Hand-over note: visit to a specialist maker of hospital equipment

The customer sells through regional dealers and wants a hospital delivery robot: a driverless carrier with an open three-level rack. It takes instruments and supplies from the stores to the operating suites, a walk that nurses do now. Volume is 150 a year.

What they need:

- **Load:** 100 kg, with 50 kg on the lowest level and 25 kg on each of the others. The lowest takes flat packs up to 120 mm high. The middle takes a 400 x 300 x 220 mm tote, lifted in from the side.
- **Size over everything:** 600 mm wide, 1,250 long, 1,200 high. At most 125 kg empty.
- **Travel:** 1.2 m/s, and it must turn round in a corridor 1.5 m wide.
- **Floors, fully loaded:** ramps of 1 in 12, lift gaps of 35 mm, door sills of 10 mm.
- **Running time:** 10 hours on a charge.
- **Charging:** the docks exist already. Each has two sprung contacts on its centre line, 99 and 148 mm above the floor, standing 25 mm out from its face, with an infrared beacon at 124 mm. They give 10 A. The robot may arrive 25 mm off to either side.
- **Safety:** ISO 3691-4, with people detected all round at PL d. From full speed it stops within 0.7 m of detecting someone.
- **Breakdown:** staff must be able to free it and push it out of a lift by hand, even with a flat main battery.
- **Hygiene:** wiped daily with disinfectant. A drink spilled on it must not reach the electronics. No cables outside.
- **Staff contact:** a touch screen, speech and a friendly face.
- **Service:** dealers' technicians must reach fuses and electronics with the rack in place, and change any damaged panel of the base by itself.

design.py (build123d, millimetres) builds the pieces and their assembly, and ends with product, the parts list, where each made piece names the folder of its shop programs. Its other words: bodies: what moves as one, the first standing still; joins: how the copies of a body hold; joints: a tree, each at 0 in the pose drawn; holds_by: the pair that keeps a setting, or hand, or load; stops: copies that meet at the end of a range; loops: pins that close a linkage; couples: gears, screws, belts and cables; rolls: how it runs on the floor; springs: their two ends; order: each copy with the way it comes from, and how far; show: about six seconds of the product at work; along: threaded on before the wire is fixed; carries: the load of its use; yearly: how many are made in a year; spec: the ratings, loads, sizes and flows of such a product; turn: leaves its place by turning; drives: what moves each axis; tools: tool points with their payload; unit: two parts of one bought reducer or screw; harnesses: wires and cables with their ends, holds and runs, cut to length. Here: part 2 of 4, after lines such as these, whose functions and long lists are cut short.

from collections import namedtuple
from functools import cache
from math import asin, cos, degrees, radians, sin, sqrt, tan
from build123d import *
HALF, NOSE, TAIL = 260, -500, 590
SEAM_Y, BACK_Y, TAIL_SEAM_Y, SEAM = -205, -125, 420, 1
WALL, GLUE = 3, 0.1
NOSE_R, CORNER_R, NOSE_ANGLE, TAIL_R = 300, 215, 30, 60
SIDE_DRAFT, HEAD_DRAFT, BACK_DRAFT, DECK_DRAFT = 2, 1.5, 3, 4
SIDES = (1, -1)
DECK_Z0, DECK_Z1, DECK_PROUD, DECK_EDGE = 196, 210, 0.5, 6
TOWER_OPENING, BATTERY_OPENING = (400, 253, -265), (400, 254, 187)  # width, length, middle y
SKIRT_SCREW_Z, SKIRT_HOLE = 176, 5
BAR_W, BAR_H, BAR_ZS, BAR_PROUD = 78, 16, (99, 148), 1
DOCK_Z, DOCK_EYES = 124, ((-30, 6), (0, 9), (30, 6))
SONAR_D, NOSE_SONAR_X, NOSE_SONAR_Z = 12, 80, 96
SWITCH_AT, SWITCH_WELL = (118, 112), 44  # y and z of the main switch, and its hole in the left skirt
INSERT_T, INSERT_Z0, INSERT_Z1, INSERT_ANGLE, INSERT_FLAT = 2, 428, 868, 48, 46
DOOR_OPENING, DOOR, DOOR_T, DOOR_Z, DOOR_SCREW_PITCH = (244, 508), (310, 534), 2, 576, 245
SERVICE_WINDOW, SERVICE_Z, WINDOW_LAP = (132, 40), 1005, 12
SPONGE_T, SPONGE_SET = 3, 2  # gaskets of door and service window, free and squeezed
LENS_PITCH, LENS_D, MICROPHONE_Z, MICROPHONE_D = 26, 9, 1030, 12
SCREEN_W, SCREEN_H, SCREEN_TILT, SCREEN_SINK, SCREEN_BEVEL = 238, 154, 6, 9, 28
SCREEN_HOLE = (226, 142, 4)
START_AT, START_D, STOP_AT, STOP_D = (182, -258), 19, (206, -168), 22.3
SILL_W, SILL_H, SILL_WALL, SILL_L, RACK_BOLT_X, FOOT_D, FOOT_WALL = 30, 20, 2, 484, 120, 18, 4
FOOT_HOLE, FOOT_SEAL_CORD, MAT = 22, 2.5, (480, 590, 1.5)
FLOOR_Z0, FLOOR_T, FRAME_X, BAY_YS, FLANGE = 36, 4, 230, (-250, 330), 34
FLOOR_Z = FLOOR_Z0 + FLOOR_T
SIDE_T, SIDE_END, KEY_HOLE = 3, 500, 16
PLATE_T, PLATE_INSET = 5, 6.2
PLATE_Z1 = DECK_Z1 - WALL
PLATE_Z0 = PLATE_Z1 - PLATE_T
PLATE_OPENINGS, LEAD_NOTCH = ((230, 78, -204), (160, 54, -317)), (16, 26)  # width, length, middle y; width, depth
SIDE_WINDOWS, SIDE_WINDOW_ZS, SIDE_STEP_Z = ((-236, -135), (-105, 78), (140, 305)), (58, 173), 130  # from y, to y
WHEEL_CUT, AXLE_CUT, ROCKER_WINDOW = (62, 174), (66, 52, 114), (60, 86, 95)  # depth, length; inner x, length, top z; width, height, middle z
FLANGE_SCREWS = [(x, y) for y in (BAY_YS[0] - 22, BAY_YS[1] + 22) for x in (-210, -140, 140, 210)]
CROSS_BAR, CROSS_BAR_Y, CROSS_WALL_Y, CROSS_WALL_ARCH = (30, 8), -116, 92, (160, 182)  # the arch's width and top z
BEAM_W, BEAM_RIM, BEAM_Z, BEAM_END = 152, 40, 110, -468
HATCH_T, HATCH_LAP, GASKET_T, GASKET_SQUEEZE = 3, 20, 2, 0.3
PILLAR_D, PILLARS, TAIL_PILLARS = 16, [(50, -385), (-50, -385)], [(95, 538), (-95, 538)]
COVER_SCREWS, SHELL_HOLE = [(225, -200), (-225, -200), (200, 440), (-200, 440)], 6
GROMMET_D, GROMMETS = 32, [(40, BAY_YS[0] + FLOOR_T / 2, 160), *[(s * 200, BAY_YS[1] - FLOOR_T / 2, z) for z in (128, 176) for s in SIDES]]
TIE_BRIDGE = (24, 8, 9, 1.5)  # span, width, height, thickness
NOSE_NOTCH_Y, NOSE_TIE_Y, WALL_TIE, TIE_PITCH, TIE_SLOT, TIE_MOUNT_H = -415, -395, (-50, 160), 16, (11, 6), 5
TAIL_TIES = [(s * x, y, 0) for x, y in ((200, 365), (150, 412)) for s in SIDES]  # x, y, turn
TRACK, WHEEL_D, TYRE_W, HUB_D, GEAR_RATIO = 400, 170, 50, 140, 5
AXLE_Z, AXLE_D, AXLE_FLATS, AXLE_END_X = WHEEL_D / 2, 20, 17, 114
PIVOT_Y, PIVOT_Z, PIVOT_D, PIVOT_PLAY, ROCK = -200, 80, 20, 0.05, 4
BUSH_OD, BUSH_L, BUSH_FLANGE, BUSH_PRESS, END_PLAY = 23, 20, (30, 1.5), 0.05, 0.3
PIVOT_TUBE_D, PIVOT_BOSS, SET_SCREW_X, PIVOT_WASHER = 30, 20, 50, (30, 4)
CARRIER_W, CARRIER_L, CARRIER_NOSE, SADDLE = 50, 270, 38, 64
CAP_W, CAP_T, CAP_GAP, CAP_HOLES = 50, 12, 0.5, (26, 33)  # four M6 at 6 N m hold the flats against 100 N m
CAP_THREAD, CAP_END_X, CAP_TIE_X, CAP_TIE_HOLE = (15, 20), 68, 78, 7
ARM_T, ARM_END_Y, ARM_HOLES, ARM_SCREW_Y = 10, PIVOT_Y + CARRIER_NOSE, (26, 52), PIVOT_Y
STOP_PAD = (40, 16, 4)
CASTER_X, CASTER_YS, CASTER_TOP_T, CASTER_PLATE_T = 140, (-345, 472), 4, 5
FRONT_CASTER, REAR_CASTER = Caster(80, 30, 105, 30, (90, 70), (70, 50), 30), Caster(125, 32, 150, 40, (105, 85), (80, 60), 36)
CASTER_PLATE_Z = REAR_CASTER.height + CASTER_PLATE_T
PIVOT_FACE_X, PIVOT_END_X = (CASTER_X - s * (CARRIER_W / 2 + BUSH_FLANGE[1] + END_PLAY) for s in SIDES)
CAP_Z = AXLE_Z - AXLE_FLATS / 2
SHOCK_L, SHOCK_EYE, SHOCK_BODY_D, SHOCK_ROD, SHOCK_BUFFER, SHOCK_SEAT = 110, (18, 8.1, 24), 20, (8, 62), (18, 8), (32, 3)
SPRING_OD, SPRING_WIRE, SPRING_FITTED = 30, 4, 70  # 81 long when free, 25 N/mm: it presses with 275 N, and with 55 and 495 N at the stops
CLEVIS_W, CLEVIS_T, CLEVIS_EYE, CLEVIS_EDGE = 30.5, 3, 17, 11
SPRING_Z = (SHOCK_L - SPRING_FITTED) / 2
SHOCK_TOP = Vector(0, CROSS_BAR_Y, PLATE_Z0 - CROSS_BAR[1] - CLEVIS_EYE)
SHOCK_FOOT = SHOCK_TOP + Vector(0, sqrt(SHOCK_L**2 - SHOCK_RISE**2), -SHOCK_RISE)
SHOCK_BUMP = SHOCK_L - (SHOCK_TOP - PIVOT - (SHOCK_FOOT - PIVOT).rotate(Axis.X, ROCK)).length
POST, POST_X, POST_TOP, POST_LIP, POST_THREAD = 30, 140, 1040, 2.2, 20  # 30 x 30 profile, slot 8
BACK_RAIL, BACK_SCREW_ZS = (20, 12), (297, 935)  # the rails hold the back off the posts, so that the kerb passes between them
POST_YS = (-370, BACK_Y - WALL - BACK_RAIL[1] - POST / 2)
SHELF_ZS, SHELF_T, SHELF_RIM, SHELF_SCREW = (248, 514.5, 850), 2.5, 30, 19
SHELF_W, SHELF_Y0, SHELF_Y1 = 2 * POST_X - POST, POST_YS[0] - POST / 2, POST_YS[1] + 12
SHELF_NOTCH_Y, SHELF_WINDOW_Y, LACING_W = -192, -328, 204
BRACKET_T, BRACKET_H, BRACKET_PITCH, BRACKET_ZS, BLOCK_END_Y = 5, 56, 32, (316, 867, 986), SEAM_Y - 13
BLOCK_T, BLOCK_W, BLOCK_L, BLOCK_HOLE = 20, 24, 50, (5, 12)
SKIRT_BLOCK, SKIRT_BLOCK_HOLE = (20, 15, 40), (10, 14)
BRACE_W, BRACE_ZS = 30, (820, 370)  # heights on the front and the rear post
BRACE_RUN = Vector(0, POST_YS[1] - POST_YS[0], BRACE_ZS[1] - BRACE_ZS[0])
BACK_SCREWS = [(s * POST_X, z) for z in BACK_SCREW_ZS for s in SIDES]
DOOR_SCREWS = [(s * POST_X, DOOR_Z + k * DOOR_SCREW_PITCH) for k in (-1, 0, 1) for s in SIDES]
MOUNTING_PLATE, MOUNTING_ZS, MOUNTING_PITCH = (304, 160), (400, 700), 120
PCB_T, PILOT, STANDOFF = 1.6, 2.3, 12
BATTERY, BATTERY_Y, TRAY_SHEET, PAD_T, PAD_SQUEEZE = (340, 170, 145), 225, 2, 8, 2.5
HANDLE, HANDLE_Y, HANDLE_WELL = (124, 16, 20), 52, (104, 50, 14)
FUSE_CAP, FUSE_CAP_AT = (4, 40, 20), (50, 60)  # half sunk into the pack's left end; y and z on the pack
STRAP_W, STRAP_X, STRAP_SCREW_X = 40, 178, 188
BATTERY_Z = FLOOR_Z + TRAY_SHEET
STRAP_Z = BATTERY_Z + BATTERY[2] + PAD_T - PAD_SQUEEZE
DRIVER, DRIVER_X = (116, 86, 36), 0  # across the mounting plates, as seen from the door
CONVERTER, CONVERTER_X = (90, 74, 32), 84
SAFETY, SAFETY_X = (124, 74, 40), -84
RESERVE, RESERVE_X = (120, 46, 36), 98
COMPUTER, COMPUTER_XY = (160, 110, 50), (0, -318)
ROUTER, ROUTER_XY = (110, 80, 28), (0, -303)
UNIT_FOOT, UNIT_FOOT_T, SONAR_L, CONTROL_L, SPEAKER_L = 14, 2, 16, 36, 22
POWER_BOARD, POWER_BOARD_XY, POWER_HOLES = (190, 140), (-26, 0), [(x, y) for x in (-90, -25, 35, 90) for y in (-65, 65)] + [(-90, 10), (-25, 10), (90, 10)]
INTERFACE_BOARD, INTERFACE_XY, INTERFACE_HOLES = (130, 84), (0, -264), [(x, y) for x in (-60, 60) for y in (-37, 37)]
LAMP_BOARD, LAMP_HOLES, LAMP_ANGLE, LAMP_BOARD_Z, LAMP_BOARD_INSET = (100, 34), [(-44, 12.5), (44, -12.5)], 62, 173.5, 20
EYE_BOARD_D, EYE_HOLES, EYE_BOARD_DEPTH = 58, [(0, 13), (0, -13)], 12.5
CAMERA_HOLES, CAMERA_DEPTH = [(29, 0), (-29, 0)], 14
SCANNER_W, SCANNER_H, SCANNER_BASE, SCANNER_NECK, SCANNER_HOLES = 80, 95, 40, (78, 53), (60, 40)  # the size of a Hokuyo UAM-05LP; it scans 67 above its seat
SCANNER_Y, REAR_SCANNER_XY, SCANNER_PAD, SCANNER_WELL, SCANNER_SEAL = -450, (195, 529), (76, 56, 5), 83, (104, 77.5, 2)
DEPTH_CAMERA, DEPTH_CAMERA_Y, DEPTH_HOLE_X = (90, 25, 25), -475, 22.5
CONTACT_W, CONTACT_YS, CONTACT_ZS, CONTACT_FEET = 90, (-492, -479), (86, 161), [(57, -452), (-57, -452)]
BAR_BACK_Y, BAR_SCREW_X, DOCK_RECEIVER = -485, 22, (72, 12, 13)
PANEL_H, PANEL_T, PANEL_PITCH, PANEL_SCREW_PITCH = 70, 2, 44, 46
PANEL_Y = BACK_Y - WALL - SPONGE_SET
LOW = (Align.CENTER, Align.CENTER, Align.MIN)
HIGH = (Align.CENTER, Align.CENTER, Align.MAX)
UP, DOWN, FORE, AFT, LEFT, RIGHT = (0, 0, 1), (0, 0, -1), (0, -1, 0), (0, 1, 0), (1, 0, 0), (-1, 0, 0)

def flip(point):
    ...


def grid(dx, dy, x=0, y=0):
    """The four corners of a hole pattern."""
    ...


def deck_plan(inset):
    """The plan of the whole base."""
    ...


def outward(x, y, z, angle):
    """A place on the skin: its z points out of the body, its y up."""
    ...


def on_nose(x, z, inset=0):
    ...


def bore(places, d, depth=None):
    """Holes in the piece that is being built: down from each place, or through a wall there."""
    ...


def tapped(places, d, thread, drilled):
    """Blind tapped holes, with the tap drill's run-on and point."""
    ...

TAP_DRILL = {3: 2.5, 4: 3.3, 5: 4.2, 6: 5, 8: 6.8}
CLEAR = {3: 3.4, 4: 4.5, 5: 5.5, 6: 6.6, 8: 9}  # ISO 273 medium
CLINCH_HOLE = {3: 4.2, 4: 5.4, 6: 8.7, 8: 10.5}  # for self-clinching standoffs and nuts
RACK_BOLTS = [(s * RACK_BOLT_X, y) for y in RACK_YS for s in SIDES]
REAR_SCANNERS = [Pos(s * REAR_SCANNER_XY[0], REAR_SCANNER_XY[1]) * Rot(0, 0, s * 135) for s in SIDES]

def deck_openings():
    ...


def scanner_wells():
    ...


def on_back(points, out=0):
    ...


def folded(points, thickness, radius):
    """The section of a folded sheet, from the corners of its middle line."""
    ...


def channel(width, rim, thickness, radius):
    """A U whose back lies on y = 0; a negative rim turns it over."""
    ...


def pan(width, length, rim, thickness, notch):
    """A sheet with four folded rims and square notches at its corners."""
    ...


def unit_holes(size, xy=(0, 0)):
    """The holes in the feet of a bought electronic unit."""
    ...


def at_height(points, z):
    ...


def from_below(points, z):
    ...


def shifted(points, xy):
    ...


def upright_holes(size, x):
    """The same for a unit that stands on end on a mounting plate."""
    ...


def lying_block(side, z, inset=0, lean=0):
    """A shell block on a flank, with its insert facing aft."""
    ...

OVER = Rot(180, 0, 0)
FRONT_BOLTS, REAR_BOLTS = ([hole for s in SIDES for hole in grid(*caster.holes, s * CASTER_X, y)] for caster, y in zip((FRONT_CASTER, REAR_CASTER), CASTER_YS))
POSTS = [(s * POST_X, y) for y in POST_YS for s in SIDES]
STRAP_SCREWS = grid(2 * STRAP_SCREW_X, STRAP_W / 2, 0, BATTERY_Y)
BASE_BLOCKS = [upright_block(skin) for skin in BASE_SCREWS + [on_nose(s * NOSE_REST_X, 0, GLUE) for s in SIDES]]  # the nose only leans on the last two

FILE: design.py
def make_floor_pan():
    """The floor, folded up into the two bulkheads and out into their flanges."""
    low, high = FLOOR_Z0 + FLOOR_T / 2, PLATE_Z0 - FLOOR_T / 2
    front, rear = BAY_YS[0] + FLOOR_T / 2, BAY_YS[1] - FLOOR_T / 2
    with BuildPart() as floor:
        section = folded([(BAY_YS[0] - FLANGE, high), (front, high), (front, low), (rear, low), (rear, high), (BAY_YS[1] + FLANGE, high)], FLOOR_T, FLOOR_T)
        extrude(Plane.YZ * section, FRAME_X, both=True)
        with BuildSketch():
            with Locations(*[(s * FRAME_X, 0) for s in SIDES]):
                RectangleRounded(2 * WHEEL_CUT[0], WHEEL_CUT[1], 6)
                RectangleRounded(2 * (FRAME_X - AXLE_CUT[0]), AXLE_CUT[1], 2)
            with Locations((0, BATTERY_Y)):
                RectangleRounded(300, 140, 20)
            with Locations((0, -140)):
                RectangleRounded(140, 170, 20)
            with Locations(*[(s * 195, -170) for s in SIDES]):
                RectangleRounded(44, 120, 20)
        extrude(amount=FLOOR_Z, mode=Mode.SUBTRACT)
        with BuildSketch(Plane.XZ.offset(-BAY_YS[0])):
            with Locations(*[(s * CASTER_X, ROCKER_WINDOW[2]) for s in SIDES]):
                RectangleRounded(*ROCKER_WINDOW[:2], 4)
        extrude(amount=-FLOOR_T, mode=Mode.SUBTRACT)
        bore(at_height(FLANGE_SCREWS, PLATE_Z0), CLINCH_HOLE[6])
        bore(at_height(STRAP_SCREWS, FLOOR_Z), 4)
        bore([outward(*xyz, 0) for xyz in GROMMETS], GROMMET_D)
    return floor.part


def make_frame_side():
    """Drawn flat: x runs aft, y up."""
    front, (sill, head) = BAY_YS[0] - FLANGE, SIDE_WINDOW_ZS
    with BuildPart() as side:
        with BuildSketch() as outline:
            Polygon((front, FLOOR_Z0), (BAY_YS[1] + 5, FLOOR_Z0), (BAY_YS[1] + 55, SIDE_STEP_Z), (SIDE_END, SIDE_STEP_Z), (SIDE_END, PLATE_Z0), (front, PLATE_Z0), align=None)
            fillet(outline.vertices(), 2)
            for y0, y1 in SIDE_WINDOWS:
                with Locations((y0, sill)):
                    RectangleRounded(y1 - y0, head - sill, 12, align=Align.MIN, mode=Mode.SUBTRACT)
            with Locations((CROSS_BAR_Y, PLATE_Z0)):
                Rectangle(CROSS_BAR[0] + 1, 2 * CROSS_BAR[1], mode=Mode.SUBTRACT)
        extrude(amount=SIDE_T)
        bore([Pos(*SWITCH_AT)], STOP_D)  # IEC 60947-5-1, 22 mm
        bore([Pos(SHOCK_TOP.Y, SHOCK_TOP.Z)], KEY_HOLE)
    return side.part


def tie_slots(ties):
    """Two slots for each cable tie. Unturned, the bundle lies along y."""
    with BuildSketch() as slots:
        with Locations(*[Pos(x, y) * Rot(0, 0, turn) * Pos(s * TIE_PITCH / 2, 0) for x, y, turn in ties for s in SIDES]):
            SlotOverall(*TIE_SLOT, rotation=90)
    return slots.sketch


def make_wheel_wall():
    """Carries the pivot tube, and walls the wheel off from the looms. Drawn flat: x runs aft, y up."""
    with BuildPart() as wall:
        with BuildSketch() as outline:
            with Locations((BAY_YS[0] + FLOOR_T, FLOOR_Z)):
                Rectangle(CROSS_WALL_Y - BAY_YS[0] - FLOOR_T, PLATE_Z0 - FLOOR_Z, align=Align.MIN)
            chamfer(outline.vertices().group_by(Axis.X)[0], 2 * FLOOR_T)
            with Locations((0, 0)):
                RectangleRounded(AXLE_CUT[1] + 4, 2 * AXLE_CUT[2], 8, mode=Mode.SUBTRACT)
            with Locations((CROSS_BAR_Y, PLATE_Z0)):
                Rectangle(CROSS_BAR[0] + 1, 2 * CROSS_BAR[1], mode=Mode.SUBTRACT)
        extrude(amount=SIDE_T)
        extrude(tie_slots([(*WALL_TIE, 90)]), SIDE_T, mode=Mode.SUBTRACT)
        bore([Pos(PIVOT_Y, PIVOT_Z)], PIVOT_TUBE_D + 0.3)
    return wall.part


def make_cross_wall():
    """Between the wheels and the battery; the leads pass under its arch. Drawn flat: y is up."""
    with BuildPart() as wall:
        with BuildSketch():
            with Locations((0, FLOOR_Z)):
                Rectangle(2 * FRAME_X, PLATE_Z0 - FLOOR_Z, align=(Align.CENTER, Align.MIN))
            RectangleRounded(CROSS_WALL_ARCH[0], 2 * CROSS_WALL_ARCH[1], 12, mode=Mode.SUBTRACT)
        extrude(amount=SIDE_T)
    return wall.part


def make_nose_beam():
    """A channel between the front casters: it carries the contact block and props the tower."""
    with BuildPart() as beam:
        extrude(Plane.XZ.offset(-BAY_YS[0]) * channel(BEAM_W, BEAM_RIM, FLOOR_T, FLOOR_T), BAY_YS[0] - BEAM_END, dir=FORE)
        with BuildSketch():
            with Locations((0, NOSE)):
                RectangleRounded(CONTACT_W + 2, 2 * (NOSE_NOTCH_Y - NOSE), 8)
            with Locations((0, -320)):
                RectangleRounded(76, 90, 15)
        extrude(amount=FLOOR_T, mode=Mode.SUBTRACT)
        extrude(tie_slots([(0, NOSE_TIE_Y, 0)]), FLOOR_T, mode=Mode.SUBTRACT)
        bore(at_height(PILLARS, 0), CLEAR[6])
        bore(at_height(CONTACT_FEET, 0), 5)
    return beam.part


def make_rear_caster_plate():
    with BuildPart() as plate:
        with BuildSketch() as outline:
            with Locations((0, BAY_YS[1])):
                Rectangle(2 * FRAME_X, TAIL - 35 - BAY_YS[1], align=(Align.CENTER, Align.MIN))
            fillet(outline.vertices().group_by(Axis.Y)[-1], 30)
            with Locations((0, 420)):
                RectangleRounded(150, 130, 20, mode=Mode.SUBTRACT)
            with Locations(*REAR_SCANNERS):
                RectangleRounded(*SCANNER_PAD[:2], 8)
        extrude(amount=CASTER_PLATE_T)
        extrude(tie_slots(TAIL_TIES), CASTER_PLATE_T, mode=Mode.SUBTRACT)
        bore(at_height(REAR_BOLTS, 0), CLEAR[8])
        bore(at_height(TAIL_PILLARS, 0), CLEAR[6])
        bore(REAR_SCANNER_HOLES, CLEAR[4])
    return plate.part


REAR_SCANNER_HOLES = [scanner * Pos(x, y) for scanner in REAR_SCANNERS for x, y in grid(*SCANNER_HOLES)]


def make_scanner_pad():
    """Lifts a rear scanner over the head of a caster bolt."""
    with BuildPart() as pad:
        with BuildSketch():
            RectangleRounded(*SCANNER_PAD[:2], 8)
            with Locations((0, SCANNER_PAD[1] / 2)):
                RectangleRounded(38, 20, 4, mode=Mode.SUBTRACT)
        extrude(amount=SCANNER_PAD[2])
        bore(at_height(grid(*SCANNER_HOLES), 0), CLEAR[5])
    return pad.part


def make_tie_bridge():
    span, width, height, t = TIE_BRIDGE
    half = [(span / 2 + 12, t / 2), (span / 2, t / 2), (span / 2, height - t / 2)]
    with BuildPart() as bridge:
        extrude(Plane.YZ * folded(half + [flip(p) for p in half[::-1]], t, t), width / 2, both=True)
    return bridge.part


def make_battery_tray():
    return pan(BATTERY[0] + 9, BATTERY[1] + 9, 25, TRAY_SHEET, (2.5 * TRAY_SHEET,) * 2)


def make_battery_strap():
    t = TRAY_SHEET
    half = [(STRAP_SCREW_X + 9, t / 2), (STRAP_X, t / 2), (STRAP_X, STRAP_Z - FLOOR_Z + t / 2)]
    with BuildPart() as strap:
        extrude(Plane.XZ * folded(half + [flip(p) for p in half[::-1]], t, t), STRAP_W / 2, both=True)
        bore(at_height(shifted(STRAP_SCREWS, (0, -BATTERY_Y)), 0), 5)
    return strap.part


def make_battery_pad():
    with BuildPart() as pad:
        with BuildSketch():
            RectangleRounded(BATTERY[0] - 20, STRAP_W - 4, 3)
        extrude(amount=PAD_T)
    return pad.part


def countersunk(places, d):
    """Holes for ISO 10642 screws."""
    bore(places, CLEAR[d])
    with Locations(*places):
        Cone(0, 1.12 * d, 1.12 * d, align=HIGH, mode=Mode.SUBTRACT)


SHELL_SCREWS = [(place.position.X, place.position.Y) for place in BASE_BLOCKS]
CROSS_SCREWS = [(x, CROSS_BAR_Y) for x in (-180, -110, 110, 180)]
PLATE_SCREWS = CROSS_SCREWS + FLANGE_SCREWS + PILLARS + TAIL_PILLARS
HATCH_SCREWS = [(i * (BATTERY_OPENING[0] + HATCH_LAP) / 6, BATTERY_OPENING[2] + j * (BATTERY_OPENING[1] + HATCH_LAP) / 2) for i in (-3, -1, 1, 3) for j in (-1, 0, 1) if j or abs(i) == 3]


def hatch_sheet(thickness):
    width, length, y = BATTERY_OPENING
    with BuildPart() as sheet:
        with BuildSketch():
            with Locations((0, y)):
                RectangleRounded(width + 2 * HATCH_LAP, length + 2 * HATCH_LAP, HATCH_LAP / 2)
        extrude(amount=thickness)
        bore(at_height(HATCH_SCREWS, 0), CLEAR[5])
    return sheet.part


def make_hatch():
    """Over the battery. It lies on top of the deck cover, so that spills run off it."""
    return hatch_sheet(HATCH_T)


def make_hatch_gasket():
    with BuildPart() as gasket:
        add(hatch_sheet(GASKET_T))
        extrude(deck_openings(), GASKET_T, mode=Mode.SUBTRACT)
    return gasket.part


def make_cross_bar():
    """Welded into notches of the frame sides and wheel walls, between the tower's rear posts and the rack's front feet. The shock absorbers hang from it."""
    with BuildPart() as bar:
        Box(2 * (FRAME_X + SIDE_T), *CROSS_BAR, align=HIGH)
        bore(at_height(shifted(CROSS_SCREWS, (0, -CROSS_BAR_Y)), 0), 6)
    return bar.part


def make_top_plate():
    with BuildPart() as plate:
        extrude(deck_plan(PLATE_INSET), PLATE_T, dir=UP)
        with BuildSketch():
            for width, length, y in (*PLATE_OPENINGS, BATTERY_OPENING):
                with Locations((0, y)):
                    RectangleRounded(width, length, 8)
            with Locations((0, NOSE)):
                SlotOverall(2 * LEAD_NOTCH[1], LEAD_NOTCH[0], rotation=90)
        extrude(amount=PLATE_T, mode=Mode.SUBTRACT)
        extrude(scanner_wells(), PLATE_T, mode=Mode.SUBTRACT)
        countersunk(at_height(PLATE_SCREWS, PLATE_T), 6)
        countersunk(at_height(SHELL_SCREWS, PLATE_T), 4)
        bore(at_height(POSTS, 0), CLEAR[8])
        bore(at_height(RACK_BOLTS, 0), CLINCH_HOLE[8])
        bore(at_height(HATCH_SCREWS + COVER_SCREWS, 0), 5)
    return plate.part


def tapped_rod(d, length, thread):
    """A round bar with a tapped hole in each end."""
    with BuildPart() as rod:
        Cylinder(d / 2, length, align=LOW)
        chamfer(rod.edges().filter_by(GeomType.CIRCLE), ROD_CHAMFER)
        tapped([OVER, Pos(0, 0, length)], thread, *ROD_HOLE)
    return rod.part


ROD_CHAMFER, ROD_HOLE = 0.8, (15, 20)
PILLAR_L, TAIL_PILLAR_L = PLATE_Z0 - BEAM_Z, PLATE_Z0 - CASTER_PLATE_Z


def make_pillar():
    return tapped_rod(PILLAR_D, PILLAR_L, 6)


def make_tail_pillar():
    return tapped_rod(PILLAR_D, TAIL_PILLAR_L, 6)


def make_skirt_block():
    """Stays on the top plate; nose, skirts and tail are screwed to it from the side, so that each comes off by itself."""
    with BuildPart() as block:
        Box(*SKIRT_BLOCK, align=HIGH)
        tapped(SKIRT_BLOCK_SEATS, 4, *SKIRT_BLOCK_HOLE)
    return block.part


SKIRT_BLOCK_SEATS = [Pos(), outward(SKIRT_BLOCK[0] / 2, 0, SKIRT_SCREW_Z - PLATE_Z0, 90)]


# ---------------------------------------------------------------- Suspension
LEAD_IN = 0.5


def lead_in(places, d):
    with Locations(*places):
        Cone(d / 2, d / 2 + LEAD_IN, LEAD_IN, align=HIGH, mode=Mode.SUBTRACT)


def both_faces(thickness):
    """The two mouths of a bore along x."""
    return [outward(s * thickness / 2, 0, 0, s * 90) for s in SIDES]


def make_wheel_carrier():
    """The rocker's hub, about its pivot. The axle comes in from below, and the load presses it into its slot."""
    axle, saddle = -PIVOT_Y, CAP_Z + CAP_GAP - PIVOT_Z
    with BuildPart() as carrier:
        with Locations((0, CARRIER_L / 2 - CARRIER_NOSE)):
            Box(CARRIER_W, CARRIER_L, CARRIER_W)
        with Locations((0, axle, saddle)):
            Box(CARRIER_W, SADDLE, CARRIER_W, align=HIGH, mode=Mode.SUBTRACT)
        with Locations((0, axle, saddle - CAP_GAP + AXLE_FLATS)):
            Box(CARRIER_W, AXLE_D + 0.1, CARRIER_W, align=HIGH, mode=Mode.SUBTRACT)
        bore(both_faces(CARRIER_W)[:1], BUSH_OD, CARRIER_W)  # H7, for ISO 3547 bushes
        lead_in(both_faces(CARRIER_W), BUSH_OD)
        tapped(from_below(grid(*CAP_HOLES, 0, axle), saddle), 6, *CAP_THREAD)
        tapped(ARM_SEATS + CLEVIS_SEATS, 6, *CAP_THREAD)
    return carrier.part


ARM_SEATS = at_height(grid(*ARM_HOLES, 0, ARM_SCREW_Y - PIVOT_Y), CARRIER_W / 2)
CLEVIS_SCREWS = [(0, s * SHOCK_FOOT.Y) for s in SIDES]
CLEVIS_SEATS = at_height(shifted(CLEVIS_SCREWS, (0, -PIVOT_Y)), CARRIER_W / 2)


def clevis_eye(y):
    return outward(CLEVIS_W / 2, y, CLEVIS_EYE, 90)


def clevis(eye_y, screws=()):
    """A channel whose two ears hold the eye of a shock absorber."""
    with BuildPart() as fork:
        extrude(Plane.XZ * channel(CLEVIS_W, CLEVIS_EYE + CLEVIS_EDGE, CLEVIS_T, CLEVIS_T), abs(eye_y) + CLEVIS_EDGE, both=True)
        fillet(fork.edges().filter_by(Axis.X).group_by(Axis.Z)[-1], 5)
        bore([clevis_eye(eye_y)], SHOCK_EYE[1], CLEVIS_W)
        if screws:
            bore(at_height(screws, CLEVIS_T), CLEAR[6], CLEVIS_T)
    return fork.part


def make_shock_bracket():
    return clevis(SHOCK_FOOT.Y, CLEVIS_SCREWS)


def make_shock_hanger():
    return clevis(0)


def shock_end(*beyond):
    """An eye at the origin, with its spring seat; beyond: the (radius, z) corners of what lies inside the spring."""
    (eye, hole, width), (seat, t) = SHOCK_EYE, SHOCK_SEAT
    with BuildPart() as half:
        add(turned((0, 0), (6, 0), (6, SPRING_Z - t), (seat / 2, SPRING_Z - t), (seat / 2, SPRING_Z), *beyond))
        Cylinder(eye / 2, width, rotation=(0, 90, 0))
        bore(both_faces(width)[:1], hole, width)
    return half.part


def make_shock_rod():
    """With the rubber buffer that ends the wheel's rise."""
    (rod, length), (buffer, height) = SHOCK_ROD, SHOCK_BUFFER
    return shock_end((buffer / 2, SPRING_Z), (buffer / 2, SPRING_Z + height), (rod / 2, SPRING_Z + height), (rod / 2, length), (0, length))


def make_shock_body():
    mouth, guide = SHOCK_L - SPRING_Z - SHOCK_BUFFER[1] - SHOCK_BUMP, SHOCK_ROD[0] / 2 + 0.03
    return shock_end((SHOCK_BODY_D / 2, SPRING_Z), (SHOCK_BODY_D / 2, mouth), (guide, mouth), (guide, SPRING_Z + 10), (0, SPRING_Z + 10))


def make_shock_spring():
    return ring(SPRING_OD, SPRING_OD - 2 * SPRING_WIRE, SPRING_FITTED)


def make_front_caster_plate():
    """The rocker's front arm."""
    with BuildPart() as arm:
        with BuildSketch() as outline:
            with Locations((0, CASTER_YS[0])):
                Rectangle(*[side + 6 for side in FRONT_CASTER.top])
                Rectangle(CARRIER_W, ARM_END_Y - CASTER_YS[0], align=(Align.CENTER, Align.MIN))
            fillet(outline.vertices(), 8)
        extrude(amount=ARM_T)
        bore(at_height(grid(*FRONT_CASTER.holes, 0, CASTER_YS[0]), 0), CLEAR[8])
        bore(at_height(grid(*ARM_HOLES, 0, ARM_SCREW_Y), 0), CLEAR[6])
    return arm.part


def make_axle_cap():
    """Its tongue reaches inward through the wheel wall; the motor's cables are tied to it."""
    with BuildPart() as cap:
        with Locations((CAP_END_X, 0)):
            Box(CASTER_X + CARRIER_W / 2 - CAP_END_X, CAP_W, CAP_T, align=(Align.MIN, Align.CENTER, Align.MAX))
        bore(at_height(grid(*CAP_HOLES, CASTER_X), 0), CLEAR[6], CAP_T)
        bore(CAP_TIE_HOLES, CAP_TIE_HOLE, CAP_T)
    return cap.part


CAP_TIE_HOLES = [Pos(CAP_TIE_X, s * TIE_PITCH / 2) for s in SIDES]


def make_pivot_shaft():
    return tapped_rod(PIVOT_D - PIVOT_PLAY, 2 * PIVOT_END_X, 5)


def make_pivot_tube():
    """Welded through both wheel walls, and then reamed in one pass. Its turned length and the shaft's set the rockers' end play."""
    with BuildPart() as tube:
        add(ring(PIVOT_TUBE_D, PIVOT_D, 2 * PIVOT_FACE_X))  # H7
        lead_in([OVER, Pos(0, 0, 2 * PIVOT_FACE_X)], PIVOT_D)
        bore(SET_SCREW_SEATS, 6, PIVOT_TUBE_D / 2)
    return tube.part


SET_SCREW_SEATS = [outward(0, PIVOT_TUBE_D / 2, PIVOT_FACE_X + s * SET_SCREW_X, 180) for s in SIDES]


def make_pivot_washer():
    with BuildPart() as washer:
        Cylinder(PIVOT_WASHER[0] / 2, PIVOT_WASHER[1], align=LOW)
        countersunk([Pos(0, 0, PIVOT_WASHER[1])], 5)
    return washer.part


def ring(outside, inside, length, edge=0):
    with BuildPart() as tube:
        with BuildSketch():
            Circle(outside / 2)
            Circle(inside / 2, mode=Mode.SUBTRACT)
        extrude(amount=length)
        if edge:
            chamfer(tube.edges().filter_by(GeomType.CIRCLE).group_by(Axis.Z)[-1], edge)
    return tube.part


def make_guide_bush():
    """Its flange lies on z = 0."""
    bore_r, r, (flange, t) = PIVOT_D / 2, (BUSH_OD + BUSH_PRESS) / 2, BUSH_FLANGE
    return turned((bore_r, -BUSH_L), (r - LEAD_IN, -BUSH_L), (r, 1 - BUSH_L), (r, 0), (flange / 2, 0), (flange / 2, t), (bore_r + LEAD_IN, t), (bore_r, t - LEAD_IN))


def make_bump_stop():
    with BuildPart() as pad:
        with BuildSketch():
            RectangleRounded(*STOP_PAD[:2], 3)
        extrude(amount=STOP_PAD[2])
    return pad.part


# ---------------------------------------------------------------- Tower frame
def post_outline():
    h = POST / 2
    half = [(h - 1, h), (4.1, h), (4.1, h - POST_LIP), (8.2, h - POST_LIP), (8.2, h - 5), (4.2, h - 9)]
    side = half + [flip(p) for p in half[::-1]]
    return [(c * x - s * y, s * x + c * y) for c, s in ((1, 0), (0, 1), (-1, 0), (0, -1)) for x, y in side]


def make_tower_post():
    with BuildPart() as post:
        with BuildSketch():
            Polygon(*post_outline(), align=None)
            Circle(TAP_DRILL[8] / 2, mode=Mode.SUBTRACT)
        extrude(amount=POST_TOP - PLATE_Z1)
        bore([OVER, Pos(0, 0, POST_TOP - PLATE_Z1)], 8, POST_THREAD)
    return post.part

def make_shelf():
    """One shelf for all three levels: a tongue for scanner or camera, a window for cables, and a slotted lip to tie the looms to."""
    with BuildPart() as shelf:
        extrude(Plane.XZ.offset(-SHELF_Y1) * channel(SHELF_W, -SHELF_RIM, SHELF_T, SHELF_T), SHELF_Y1 - SHELF_Y0, dir=(0, -1, 0))
        with BuildSketch():
            with Locations((0, SHELF_Y0 - 47)):
                RectangleRounded(80, 114, 6)
        extrude(amount=-SHELF_T)
        with BuildSketch():
            with Locations((0, SHELF_NOTCH_Y - 9)):
                Rectangle(LACING_W + 6, 100, align=(Align.CENTER, Align.MIN))
            with Locations((0, SHELF_WINDOW_Y)):
                RectangleRounded(90, 26, 6)
        extrude(amount=-SHELF_T, mode=Mode.SUBTRACT)
        lip = SHELF_NOTCH_Y - SHELF_T / 2
        extrude(Plane.YZ * folded([(lip - 10, -SHELF_T / 2), (lip, -SHELF_T / 2), (lip, -SHELF_RIM)], SHELF_T, SHELF_T), LACING_W / 2, both=True)
        with BuildSketch(Plane.XZ.offset(-SHELF_NOTCH_Y)):
            with Locations((0, -SHELF_SCREW)):
                with GridLocations(TIE_PITCH, 0, 12, 1):
                    SlotOverall(*TIE_SLOT, rotation=90)
        extrude(amount=SHELF_T, mode=Mode.SUBTRACT)
        bore([outward(s * SHELF_W / 2, y, -SHELF_SCREW, 90) for y in POST_YS for s in SIDES], CLEAR[5])
        bore(at_height(grid(*SCANNER_HOLES, 0, SCANNER_Y), 0), CLEAR[4])
        bore(at_height([(s * DEPTH_HOLE_X, DEPTH_CAMERA_Y) for s in SIDES], 0), CLEAR[3])
        bore(at_height(unit_holes(COMPUTER, COMPUTER_XY) + unit_holes(ROUTER, ROUTER_XY), 0), CLINCH_HOLE[4])
        bore(at_height(shifted(INTERFACE_HOLES, INTERFACE_XY), 0), CLINCH_HOLE[3])
    return shelf.part


def make_mounting_plate():
    """On the front posts, facing the door. The lower one carries driver, converter and safety controller, the upper one power board and reserve battery."""
    with BuildPart() as plate:
        with BuildSketch():
            RectangleRounded(*MOUNTING_PLATE, 6)
        extrude(amount=-SHELF_T)
        bore(at_height(MOUNTING_HOLES, 0), CLEAR[5])
        bore(at_height(LOWER_UNIT_HOLES + UPPER_UNIT_HOLES, 0), CLINCH_HOLE[4])
        bore(at_height(shifted(POWER_HOLES, POWER_BOARD_XY), 0), CLINCH_HOLE[3])
    return plate.part


MOUNTING_HOLES = grid(2 * POST_X, MOUNTING_PITCH)
LOWER_UNIT_HOLES = upright_holes(DRIVER, DRIVER_X) + upright_holes(CONVERTER, CONVERTER_X) + upright_holes(SAFETY, SAFETY_X)
UPPER_UNIT_HOLES = upright_holes(RESERVE, RESERVE_X)


def make_service_panel():
    """Between the rear posts, behind the window in the tower's back; its face is at z = 0."""
    with BuildPart() as panel:
        extrude(Plane.XZ * channel(SHELF_W, POST_YS[1] - POST / 2 - PANEL_Y, PANEL_T, PANEL_T), PANEL_H / 2, both=True)
        bore(PANEL_HOLES, STOP_D)  # IEC 60947-5-1, 22 mm
        bore(PANEL_SEATS, CLEAR[5])
    return panel.part


PANEL_HOLES = [Pos(k * PANEL_PITCH, 0) for k in (1, 0, -1)]
PANEL_SEATS = [Pos(s * SHELF_W / 2, k * PANEL_SCREW_PITCH / 2, POST_YS[1] - PANEL_Y) * Rot(0, -s * 90, 0) for k in SIDES for s in SIDES]


def make_shell_bracket():
    """From the outer face of a rear post to the ends of one or two shell blocks."""
    seat = lying_block(1, 0)
    tip = (seat * Pos(-8, 0, BRACKET_T / 2)).position
    x = POST_X + (POST + BRACKET_T) / 2
    with BuildPart() as bracket:
        section = folded([(x, POST_YS[1] + 10), (x, tip.Y + (tip.X - x) * tan(radians(SIDE_DRAFT))), (tip.X, tip.Y)], BRACKET_T, 1.6 * BRACKET_T)
        extrude(section, BRACKET_H / 2, both=True)
        bore([outward(x, POST_YS[1], s * BRACKET_PITCH / 2, 90) for s in SIDES], CLEAR[5])
        with BuildSketch(Plane(seat * Pos(0.8, 0))):
            with GridLocations(0, BRACKET_PITCH, 1, 2):
                SlotOverall(7, 5)
        extrude(amount=2 * BRACKET_T, both=True, mode=Mode.SUBTRACT)
    return bracket.part


def make_tower_brace():
    with BuildPart() as brace:
        with BuildSketch():
            SlotCenterToCenter(BRACE_RUN.length, BRACE_W)
        extrude(amount=BRACKET_T)
        bore([Pos(s * BRACE_RUN.length / 2, 0) for s in SIDES], CLEAR[5])
    return brace.part


def make_shell_block():
    with BuildPart() as block:
        Box(BLOCK_T, BLOCK_W, BLOCK_L, align=HIGH)
        bore([Pos()], *BLOCK_HOLE)
    return block.part


def make_speaker_mount():
    with BuildPart() as mount:
        Cylinder(32, 10, align=HIGH)
        with Locations((0, 0, SPEAKER_INSET - CORNER_R)):
            Cylinder(CORNER_R - SPEAKER_INSET, 80, rotation=(90, 0, 0), mode=Mode.INTERSECT)
        bore([Pos()], 54)
        bore([Pos(0, 0, -SPEAKER_SEAT)], 57.4, 3)
    return mount.part


SPEAKER_INSET, SPEAKER_SEAT = WALL + INSERT_T + 2 * GLUE, 7


# ---------------------------------------------------------------- Charging contacts
def make_contact_block():
    """The insulator that carries both bars and the docking receiver."""
    front, back = CONTACT_YS
    with BuildPart() as block:
        with Locations((0, (front + back) / 2, CONTACT_ZS[0])):
            Box(CONTACT_W, back - front, CONTACT_ZS[1] - CONTACT_ZS[0], align=LOW)
        with Locations(*[(s * 54, back + 19, BEAM_Z) for s in SIDES]):
            Box(28, 38, 7, align=LOW)
        with BuildSketch(Plane.YZ.offset(CONTACT_W / 2 - 5), Plane.YZ.offset(-CONTACT_W / 2)):
            Polygon((back, BEAM_Z + 7), (back + 38, BEAM_Z + 7), (back, CONTACT_ZS[1] - 4), align=None)
        extrude(amount=5)
        with BuildSketch(Plane.XZ.offset(-BAR_BACK_Y)):
            with Locations(*[(0, z) for z in BAR_ZS]):
                SlotOverall(BAR_W + 0.6, BAR_H + 0.6)
        extrude(amount=20, mode=Mode.SUBTRACT)
        with Locations((0, back, DOCK_Z)):
            Box(DOCK_RECEIVER[0] + 0.8, 30, DOCK_RECEIVER[1] + 0.36, mode=Mode.SUBTRACT)
        with Locations(*[(0, back, z + s * 10) for z, s in zip(BAR_ZS, (-1, 1))]):
            Box(12, 30, 32, mode=Mode.SUBTRACT)  # the ring terminals lie on the brass itself
        bore(BAR_SCREWS, CLEAR[4])
        bore(at_height(CONTACT_FEET, BEAM_Z), CLEAR[5])
    return block.part


BAR_SCREWS = [outward(s * BAR_SCREW_X, CONTACT_YS[1], z, 180) for z in BAR_ZS for s in SIDES]
BAR_T, BAR_R, BAR_HOLE = BAR_BACK_Y - NOSE + BAR_PROUD, NOSE_R + BAR_PROUD, (8, 11)


def make_charging_bar():
    with BuildPart() as bar:
        with BuildSketch():
            SlotOverall(BAR_W, BAR_H)
        extrude(amount=BAR_T + 1)
        with Locations((0, 0, BAR_T - BAR_R)):
            Cylinder(BAR_R, 2 * BAR_H, rotation=(90, 0, 0), mode=Mode.INTERSECT)
        tapped([Pos(s * BAR_SCREW_X, 0) * OVER for s in (-1, 0, 1)], 4, *BAR_HOLE)
    return bar.part


# ---------------------------------------------------------------- Circuit boards
BOARD_CORNER, BOARD_HOLE = 3, 3.2


def bare_board(size, holes):
    with BuildPart() as board:
        with BuildSketch():
            RectangleRounded(*size, BOARD_CORNER)
        extrude(amount=PCB_T)
        bore(at_height(holes, 0), BOARD_HOLE)
    return board.part


def make_power_board():
    return bare_board(POWER_BOARD, POWER_HOLES)


def make_interface_board():
    return bare_board(INTERFACE_BOARD, INTERFACE_HOLES)


def make_lamp_board():
    return bare_board(LAMP_BOARD, LAMP_HOLES)


def make_eye_board():
    with BuildPart() as board:
        Cylinder(EYE_BOARD_D / 2, PCB_T, align=LOW)
        bore(at_height(EYE_HOLES, 0), BOARD_HOLE)
    return board.part


# ---------------------------------------------------------------- Standard parts
KEY = {3: 2.5, 4: 3, 5: 4, 6: 5, 8: 6}


def turned(*points):
    """A solid of revolution about z, from (radius, z) corners."""
    with BuildPart() as body:
        with BuildSketch(Plane.XZ):
            Polygon(*points, align=None)
        revolve(axis=Axis.Z)
    return body.part


def socket_screw(d, length, head, key):
    with BuildPart() as screw:
        add(turned((0, -length), (d / 2 - 0.5, -length), (d / 2, 0.5 - length), *head, (0, head[-1][1])))
        with BuildSketch(Plane.XY.offset(head[-1][1])):
            RegularPolygon(key / 2, 6, major_radius=False)
        extrude(amount=-0.35 * d, mode=Mode.SUBTRACT)
    return screw.part


@cache
def cap_screw(d, length):
    r = {3: 5.5, 4: 7, 5: 8.5, 6: 10, 8: 13}[d] / 2
    return socket_screw(d, length, [(d / 2, 0), (r, 0), (r, 0.9 * d), (r - 0.1 * d, d)], KEY[d])


@cache
def button_screw(d, length):
    r, h = {3: 5.7, 4: 7.6, 5: 9.5, 6: 10.5, 8: 14}[d] / 2, 0.55 * d
    return socket_screw(d, length, [(d / 2, 0), (r, 0), (r, 0.15 * h), (0.9 * r, 0.4 * h), (0.5 * r, h)], 0.625 * d)


@cache
def flat_screw(d, length):
    return socket_screw(d, length, [(d / 2, -0.62 * d), (1.12 * d, 0)], 0.625 * d)


def set_screw(d, length):
    return socket_screw(d, length, [(d / 2, 0)], d / 2)


@cache
def tapping_screw(length):
    return turned((0, -length), (0.3, -length), (1.45, 2.3 - length), (1.45, 0), (2.75, 0), (2.75, 1.4), (1.8, 2.4), (0, 2.4))


@cache
def hex_nut(d, flats, height, collar=0):
    with BuildPart() as nut:
        with BuildSketch():
            RegularPolygon(flats / 2, 6, major_radius=False)
        extrude(amount=height)
        if collar:
            Cylinder(flats / 2 - 0.6, height + collar, align=LOW)
        bore([Pos()], d)
    return nut.part


@cache
def clinch_nut(d, shank, body, height):
    return turned((d / 2, -0.9), (shank / 2, -0.9), (shank / 2, 0), (body / 2, 0), (body / 2, height), (d / 2, height))


def make_slot_nut():
    """About the face of the post that it lies in; the slot runs along y. Its sprung ball bears on the slot's floor, and keeps it where it is set."""
    with BuildPart() as nut:
        with BuildSketch(Plane.XZ):
            half = [(3.9, -0.6), (3.9, -POST_LIP), (7.8, -POST_LIP), (7.8, -4.8), (5.6, -7)]
            Polygon(*half, *[flip(p) for p in half[::-1]], align=None)
        extrude(amount=10, both=True)
        with Locations((0, -6.5, -7)):
            Sphere(2)
        bore([Pos()], 5)
    return nut.part


def make_foot_seal():
    with BuildPart() as seal:
        Torus((FOOT_D + FOOT_SEAL_CORD) / 2, FOOT_SEAL_CORD / 2)
    return seal.part


def make_head_rest():
    """The head's dome lies on it, so that a hand on the screen bears on the front posts."""
    return turned((0, -16), (3.5, -16), (4, -15.5), (4, 0), (12.5, 0), (12.5, 3), (6, 20), (0, 20))


def make_tie_mount():
    """The bundle lies along y."""
    with BuildPart() as mount:
        with BuildSketch():
            RectangleRounded(19, 19, 2)
        extrude(amount=1.5)
        Box(7, 11, TIE_MOUNT_H, align=LOW)
        with Locations((0, 0, 1.5)):
            Box(7, 6, 2.2, align=LOW, mode=Mode.SUBTRACT)
    return mount.part


def make_grommet():
    r, t = GROMMET_D / 2, FLOOR_T / 2
    return turned((r - 4, -t - 3), (r - 0.5, -t - 3), (r + 1.2, -t), (r, -t), (r, t), (r + 3, t), (r + 3, t + 3), (r - 4, t + 3))


# ---------------------------------------------------------------- Hub servo, bought whole; z runs outward along the axle
AXLE_END = AXLE_END_X - TRACK / 2
AXLE_SHOULDER = CASTER_X + CARRIER_W / 2 - TRACK / 2


def make_hub_axle():
    with BuildPart() as axle:
        add(turned((0, AXLE_END), (AXLE_D / 2 - 1, AXLE_END), (AXLE_D / 2, AXLE_END + 1), (AXLE_D / 2, 24), (0, 24)))
        with Locations(*[(s * (AXLE_FLATS / 2 + 2), 0, AXLE_SHOULDER) for s in SIDES]):
            Box(4, AXLE_D, 60, align=HIGH, mode=Mode.SUBTRACT)
    return axle.part


def make_hub_stator():
    with BuildPart() as stator:
        with BuildSketch(Plane.XY.offset(-9)):
            Circle(56)
            Circle(AXLE_D / 2, mode=Mode.SUBTRACT)
            with PolarLocations(49, 18):
                Rectangle(16, 3, mode=Mode.SUBTRACT)
        extrude(amount=14)
    return stator.part


def make_hub_rotor():
    """The magnet bell with the sun wheel."""
    return turned((56.6, -9), (64, -9), (64, 8), (13, 8), (13, 14), (10.05, 14), (10.05, 5.1), (14, 5.1), (14, 6), (56.6, 6))


def make_hub_planets():
    with BuildPart() as planets:
        add(Pos(0, 0, 14.1) * ring(96, AXLE_D, 2))
        with Locations((0, 0, 8.6)):
            with PolarLocations(39, 3):
                Cylinder(25.8, 5.5, align=LOW)
    return planets.part


def make_hub_shell():
    r = HUB_D / 2
    return turned((0, 27), (r - 4, 27), (r, 25), (r, -25), (r - 4, -27), (16, -27), (16, -20), (20, -20), (20, -24), (65, -24), (65, 24), (20, 24), (20, 17), (16, 17), (16, 24), (13, 24), (13, 25), (0, 25))


def make_tyre():
    with BuildPart() as tyre:
        Cylinder(WHEEL_D / 2, TYRE_W)
        fillet(tyre.edges().filter_by(GeomType.CIRCLE), 8)
        Cylinder(HUB_D / 2, TYRE_W, mode=Mode.SUBTRACT)
    return tyre.part


# ---------------------------------------------------------------- Caster, bought whole; about its swivel axis on the floor
RACE_DEPTH = 12


def make_caster_top(caster=FRONT_CASTER):
    with BuildPart() as top:
        with BuildSketch(Plane.XY.offset(caster.height)):
            RectangleRounded(*caster.top, 8)
        extrude(amount=-CASTER_TOP_T)
        with Locations((0, 0, caster.height - RACE_DEPTH)):
            Cylinder(caster.race, 10, align=LOW)
        bore(at_height(grid(*caster.holes), caster.height), CLEAR[8])
    return top.part


def make_caster_fork(caster=FRONT_CASTER):
    crown, inside, axle = caster.height - RACE_DEPTH - 7, caster.tread / 2 + 2, caster.d / 2
    with BuildPart() as fork:
        with Locations((0, 0, crown)):
            Cylinder(caster.race + 2, 7, align=LOW)
        with BuildSketch(Plane.YZ.offset(inside), Plane.YZ.offset(-inside - 3)) as cheek:
            Polygon((6 - caster.race, crown), (caster.trail - 9, axle - 11), (caster.trail + 14, axle - 8), (caster.race - 6, crown), align=None)
            fillet(cheek.vertices().sort_by(Axis.Y)[:2], 8)
        extrude(amount=3)
        with Locations((0, caster.trail, axle)):
            Cylinder(5, 2 * inside + 12, rotation=(0, 90, 0))
    return fork.part


def make_caster_wheel(caster=FRONT_CASTER):
    with BuildPart() as wheel:
        Cylinder(caster.d / 2, caster.tread)
        fillet(wheel.edges().filter_by(GeomType.CIRCLE), 6)
        Cylinder(14, caster.tread + 3.6)
        Cylinder(5.05, 2 * caster.tread, mode=Mode.SUBTRACT)
    return wheel.part


# ---------------------------------------------------------------- Bought electrics
PLUGS = {  # width, height and depth of the socket's mouth
    "SB50": (35.5, 16, 15), "XT90": (21, 10, 10), "MR60": (19, 8, 8), "Mini-Fit 2x1": (9.6, 5.4, 9), "Micro-Fit 2x4": (12.9, 6.9, 6), "Micro-Fit 2x5": (15.9, 6.9, 6),
    "JST GH 4": (6.2, 4.2, 3), "JST VH 2": (7.9, 8.5, 7),
    **{f"JST XH {pins}": (2.3 + 2.5 * pins, 5.7, 5) for pins in (3, 4, 5, 7)}, **{f"JST PH {pins}": (1.8 + 2 * pins, 4.5, 4.5) for pins in (2, 3, 4)},
    "RJ45": (13.5, 13, 13), "USB-A": (16, 8, 12), "USB-C": (12, 6.5, 6.5), "pluggable 5.08 2": (10.2, 15, 8), "jack": (3.6, 0, 14),
}
SCREEN_BOX, VISOR_CAMERA_BOX = (120, 70, 16), (44, 16, 8)


def at_rear(size, x, z):
    return outward(x, size[1] / 2, z, 180)


def at_front(size, x, z):
    return outward(x, -size[1] / 2, z, 0)


def on_lid(size, *sockets):
    return {name: (kind, Pos(x, y, size[2]) * Rot(0, 0, 90)) for name, kind, x, y in sockets}


# The sockets of each unit: kind and place, its z the way the plug comes out
BATTERY_SOCKETS = {"power": ("SB50", outward(BATTERY[0] / 2, -40, 105, 90) * Rot(0, 0, 90)), "can": ("JST PH 3", at_front(BATTERY, -40, 40))}
DRIVER_SOCKETS = on_lid(
    DRIVER, ("supply", "XT90", 40, -22), ("logic", "JST XH 3", 40, 20), ("enable", "JST XH 5", 14, 0), ("can", "JST PH 3", -12, 0),
    *[socket for k, s in enumerate(SIDES, 1) for socket in ((f"phases {k}", "MR60", -38, s * 26), (f"feedback {k}", "Micro-Fit 2x4", -12, s * 26))])
CONVERTER_SOCKETS = on_lid(CONVERTER, ("in", "JST VH 2", 25, 0), ("out", "Mini-Fit 2x1", -25, 0))
SAFETY_SOCKETS = on_lid(
    SAFETY, ("relays", "JST XH 7", 48, -20), ("stop", "JST XH 4", 48, 6), ("reset", "JST PH 2", 48, 26), ("enable", "JST XH 5", 24, -23), ("can", "JST PH 3", -24, -20), ("bumper", "JST PH 4", -24, 20),
    *[(name, "Micro-Fit 2x4", x, y) for name, x, y in (("repeat 1", 24, 1), ("repeat 2", 24, 24), ("encoder 1", 0, 12), ("encoder 2", 0, -12))],
    *[(name, "Micro-Fit 2x5", -48, y) for name, y in (("front", -24), ("right", 0), ("left", 24))])
RESERVE_SOCKETS = on_lid(RESERVE, ("lead", "JST XH 3", -35, 0))
COMPUTER_SOCKETS = {
    **{name: (kind, at_rear(COMPUTER, x, 36)) for name, kind, x in (("lan", "RJ45", -62), ("power", "pluggable 5.08 2", -22), ("interface", "USB-A", -1), ("face", "USB-A", 21), ("screen", "USB-C", 42), ("microphone", "jack", 60))},
    **{f"speaker {k}": ("JST PH 2", Pos(s * 62, 0, COMPUTER[2])) for k, s in enumerate(SIDES, 1)},
    "depth": ("USB-A", at_front(COMPUTER, -58, 14)),
}
ROUTER_SOCKETS = {name: (kind, at_rear(ROUTER, x, 17)) for name, kind, x in (("right", "RJ45", -44), ("left", "RJ45", -26), ("computer", "RJ45", -8), ("front", "RJ45", 10), ("power", "pluggable 5.08 2", 32))}
SCANNER_SOCKETS = {"safety": ("Micro-Fit 2x5", outward(12, SCANNER_W / 2, 22, 180)), "lan": ("RJ45", outward(-12, SCANNER_W / 2, 22, 180))}
DEPTH_SOCKETS = {"usb": ("USB-C", at_rear(DEPTH_CAMERA, 28, 14))}
SCREEN_SOCKETS = {"usb": ("USB-C", at_rear(SCREEN_BOX, 40, -11))}
VISOR_CAMERA_SOCKETS = {"usb": ("USB-C", Pos(0, 0, -VISOR_CAMERA_BOX[2]) * OVER)}


def cut_sockets(sockets):
    for kind, place in sockets.values():
        width, height, depth = PLUGS[kind]
        with Locations(place):
            if height:
                Box(width + 0.4, height + 0.4, depth + 0.2, align=HIGH, mode=Mode.SUBTRACT)
            else:
                Cylinder(width / 2, depth + 0.2, align=HIGH, mode=Mode.SUBTRACT)
        if height >= 8:  # the carrier of the contacts
            with Locations(place * Pos(0, 1, -0.5)):
                Box(width - 5, 1.8, depth, align=HIGH)


def footed_case(size, sockets, fins=0):
    """A case on two screwed feet, with cooling grooves along its sides."""
    with BuildPart() as case:
        Box(*size, align=LOW)
        fillet(case.edges().filter_by(Axis.Y).group_by(Axis.Z)[-1], 3)
        if fins:
            with Locations(*[(s * size[0] / 2, 0, 8 + 5 * k) for s in SIDES for k in range(fins)]):
                Box(8, size[1], 2.5, mode=Mode.SUBTRACT)
        Box(size[0] + 2 * UNIT_FOOT - 2, size[1] - 16, UNIT_FOOT_T, align=LOW)
        bore(at_height(unit_holes(size), 0), CLEAR[4])
        cut_sockets(sockets)
    return case.part


def make_battery():
    with BuildPart() as pack:
        with BuildSketch():
            RectangleRounded(*BATTERY[:2], 8)
        extrude(amount=BATTERY[2])
        chamfer(pack.faces().filter_by(Axis.Z).edges(), 3)
        with Locations(*[(0, s * HANDLE_Y, BATTERY[2]) for s in SIDES]):  # two carrying handles, each over a well for the fingers
            Box(*HANDLE, align=LOW)
            Box(*HANDLE_WELL[:2], 2 * HANDLE_WELL[2], mode=Mode.SUBTRACT)
        with Locations((BATTERY[0] / 2, *FUSE_CAP_AT)):  # over the fuse, in reach through the frame side's window
            Box(*FUSE_CAP)
        cut_sockets(BATTERY_SOCKETS)
    return pack.part


def make_scanner():
    r, neck = SCANNER_NECK[0] / 2, SCANNER_NECK[1]
    with BuildPart() as scanner:
        with BuildSketch():
            RectangleRounded(SCANNER_W, SCANNER_W, 8)
        extrude(amount=SCANNER_BASE)
        add(turned((0, SCANNER_BASE), (r, SCANNER_BASE), (r, neck), (31, neck + 2), (35, SCANNER_H - 9), (35, SCANNER_H - 2), (33, SCANNER_H), (0, SCANNER_H)))
        bore([Pos(x, y) * OVER for x, y in grid(*SCANNER_HOLES)], 4, 9)
        cut_sockets(SCANNER_SOCKETS)
    return scanner.part


def make_depth_camera():
    with BuildPart() as camera:
        with BuildSketch(Plane.XZ):
            with Locations((0, DEPTH_CAMERA[2] / 2)):
                RectangleRounded(DEPTH_CAMERA[0], DEPTH_CAMERA[2], 8)
        extrude(amount=DEPTH_CAMERA[1] / 2, both=True)
        bore([outward(x, -DEPTH_CAMERA[1] / 2, DEPTH_CAMERA[2] / 2, 0) for x in (-32, -17, 11, 32)], 9, 1)
        bore([Pos(s * DEPTH_HOLE_X, 0) * OVER for s in SIDES], 3, 8)
        cut_sockets(DEPTH_SOCKETS)
    return camera.part


def make_visor_camera():
    with BuildPart() as camera:
        Box(66, 18, PCB_T, align=HIGH)
        Box(*VISOR_CAMERA_BOX, align=HIGH)
        with Locations(*[(s * LENS_PITCH / 2, 0) for s in SIDES]):
            Cylinder(LENS_D / 2 - 0.5, CAMERA_DEPTH - 1, align=LOW)
        bore(at_height(CAMERA_HOLES, 0), BOARD_HOLE)
        cut_sockets(VISOR_CAMERA_SOCKETS)
    return camera.part


def make_screen():
    with BuildPart() as screen:
        with BuildSketch():
            RectangleRounded(SCREEN_W, SCREEN_H, 5)
        extrude(amount=2)
        Box(SCREEN_HOLE[0] - 4, SCREEN_HOLE[1] - 4, 6, align=HIGH)
        Box(*SCREEN_BOX, align=HIGH)
        cut_sockets(SCREEN_SOCKETS)
    return screen.part


def make_microphone():
    r = SONAR_D / 2
    return turned((0, 0.6), (r - 1.5, 0.6), (r - 1.5, 1), (r + 0.5, 1), (r + 1, 0), (r - 0.05, 0), (r - 0.05, -SONAR_L), (0, -SONAR_L))


def make_sonar():
    with BuildPart() as sonar:
        add(make_microphone())
        cut_sockets({"bus": ("JST GH 4", Pos(0, 0, -SONAR_L) * OVER)})
    return sonar.part


def make_dock_receiver():
    with BuildPart() as receiver:
        Box(*DOCK_RECEIVER, align=HIGH)
        for x, d in DOCK_EYES:
            with Locations((x, 0)):
                Cylinder(d / 2, CONTACT_YS[0] - on_nose(x, 0).position.Y, align=LOW)
    return receiver.part


def make_speaker():
    return turned((0, -6), (10, -6), (25, 0), (28.5, 0), (28.5, -3), (25, -3), (16, -12), (16, -SPEAKER_L), (0, -SPEAKER_L))


def panel_control(d, length, *face):
    """A switch or socket with a threaded barrel; the panel's face is at z = 0."""
    return turned((0, -length), (d / 2 - 1, -length), (d / 2 - 1, -14), (d / 2, -14), (d / 2, 0), *face)


def make_stop_button():
    return panel_control(22, CONTROL_L, (15, 0), (15, 4), (12, 5), (12, 9), (20, 10), (20, 17), (17, 20), (0, 21))


def make_start_button():
    return panel_control(START_D, CONTROL_L, (12, 0), (11, 2), (8, 2), (8, 1.5), (0, 1.5))


def make_crown_cap():
    return turned((0, -14), (11, -14), (11, 0), (15, 0), (15, 3), (13, 6), (8, 8), (0, 8))


def make_main_switch():
    """Its handle ends just under the skirt's skin."""
    with BuildPart() as switch:
        add(panel_control(22, CONTROL_L, (19, 0), (19, 13), (0, 13)))
        Box(7, 34, HALF - 1 - FRAME_X - SIDE_T, align=LOW)
    return switch.part


def make_release_button():
    return panel_control(22, CONTROL_L, (14, 0), (14, 4), (10, 4), (10, 6), (0, 6))


def make_reset_button():
    return panel_control(22, CONTROL_L, (14, 0), (14, 4), (11, 4), (11, 3), (0, 3))


def make_charge_socket():
    return panel_control(22, CONTROL_L, (14, 0), (14, 4), (9, 4), (9, -8), (0, -8))


def make_aerial():
    return turned((0, 0), (5, 0), (5, 28), (3.5, 108), (0, 110))


# ---------------------------------------------------------------- Places of the copies
HUBS = [Pos(s * TRACK / 2, 0, AXLE_Z) * Rot(0, s * 90, 0) for s in SIDES]
ACROSS = Rot(0, 0, 90)
CARRIERS = [Pos(s * CASTER_X, PIVOT_Y, PIVOT_Z) for s in SIDES]
PIVOT_TUBE_AT = outward(-PIVOT_FACE_X, PIVOT_Y, PIVOT_Z, 90)
SHOCKS = [Pos(s * CASTER_X, 0) * Plane(SHOCK_FOOT, LEFT, SHOCK_TOP - SHOCK_FOOT).location for s in SIDES]
SHOCK_PINS = [outward(s * (CASTER_X + CLEVIS_W / 2), eye.Y, eye.Z, s * 90) for s in SIDES for eye in (SHOCK_FOOT, SHOCK_TOP)]
PIVOT_ENDS = [outward(s * PIVOT_END_X, PIVOT_Y, PIVOT_Z, s * 90) for s in SIDES]
BATTERY_AT = Pos(0, BATTERY_Y, BATTERY_Z)
HATCH_Z = DECK_Z1 + GASKET_T - GASKET_SQUEEZE
LOWER_AT, UPPER_AT = (outward(0, POST_YS[0] - POST / 2, z, 180) for z in MOUNTING_ZS)
DRIVER_AT, CONVERTER_AT, SAFETY_AT = (LOWER_AT * Pos(x, 0) * ACROSS for x in (DRIVER_X, CONVERTER_X, SAFETY_X))
RESERVE_AT = UPPER_AT * Pos(RESERVE_X, 0) * ACROSS
PANEL_AT = outward(0, PANEL_Y, SERVICE_Z, 180)
MAIN_SWITCH_AT = outward(FRAME_X + SIDE_T, *SWITCH_AT, 90)
DOOR_AT = outward(0, BACK_Y + SPONGE_SET, DOOR_Z, 180)
PANEL_PLACES = [PANEL_AT * hole for hole in PANEL_HOLES]
COMPUTER_AT, DEPTH_CAMERA_AT, ROUTER_AT = Pos(*COMPUTER_XY, SHELF_ZS[1]), Pos(0, DEPTH_CAMERA_Y, SHELF_ZS[1]), Pos(*ROUTER_XY, SHELF_ZS[2])
SCANNERS = [Pos(0, SCANNER_Y, SHELF_ZS[0]), *[Pos(0, 0, CASTER_PLATE_Z + SCANNER_PAD[2]) * place for place in REAR_SCANNERS]]
DOCK_RECEIVER_AT = outward(0, CONTACT_YS[0], DOCK_Z, 0)
SHELF_SEATS = [outward(s * SHELF_W / 2, y, z - SHELF_SCREW, -s * 90) for z in SHELF_ZS for y in POST_YS for s in SIDES]
BRACKET_SEATS = [outward(s * (POST_X + POST / 2), y, z, s * 90) for y, z in [*zip(POST_YS, BRACE_ZS), *[(POST_YS[1], z + k * BRACKET_PITCH / 2) for z in BRACKET_ZS for k in SIDES]] for s in SIDES]
BACK_SEATS, DOOR_SEATS = (on_back(screws, -WALL - BACK_RAIL[1]) for screws in (BACK_SCREWS, DOOR_SCREWS))
MOUNTING_SEATS = [plate * Pos(x, y) * Rot(0, 180, 0) for plate in (LOWER_AT, UPPER_AT) for x, y in MOUNTING_HOLES]
SERVICE_SEATS = [PANEL_AT * seat for seat in PANEL_SEATS]
SLOT_SEATS = SHELF_SEATS + BRACKET_SEATS + MOUNTING_SEATS + SERVICE_SEATS + BACK_SEATS + DOOR_SEATS
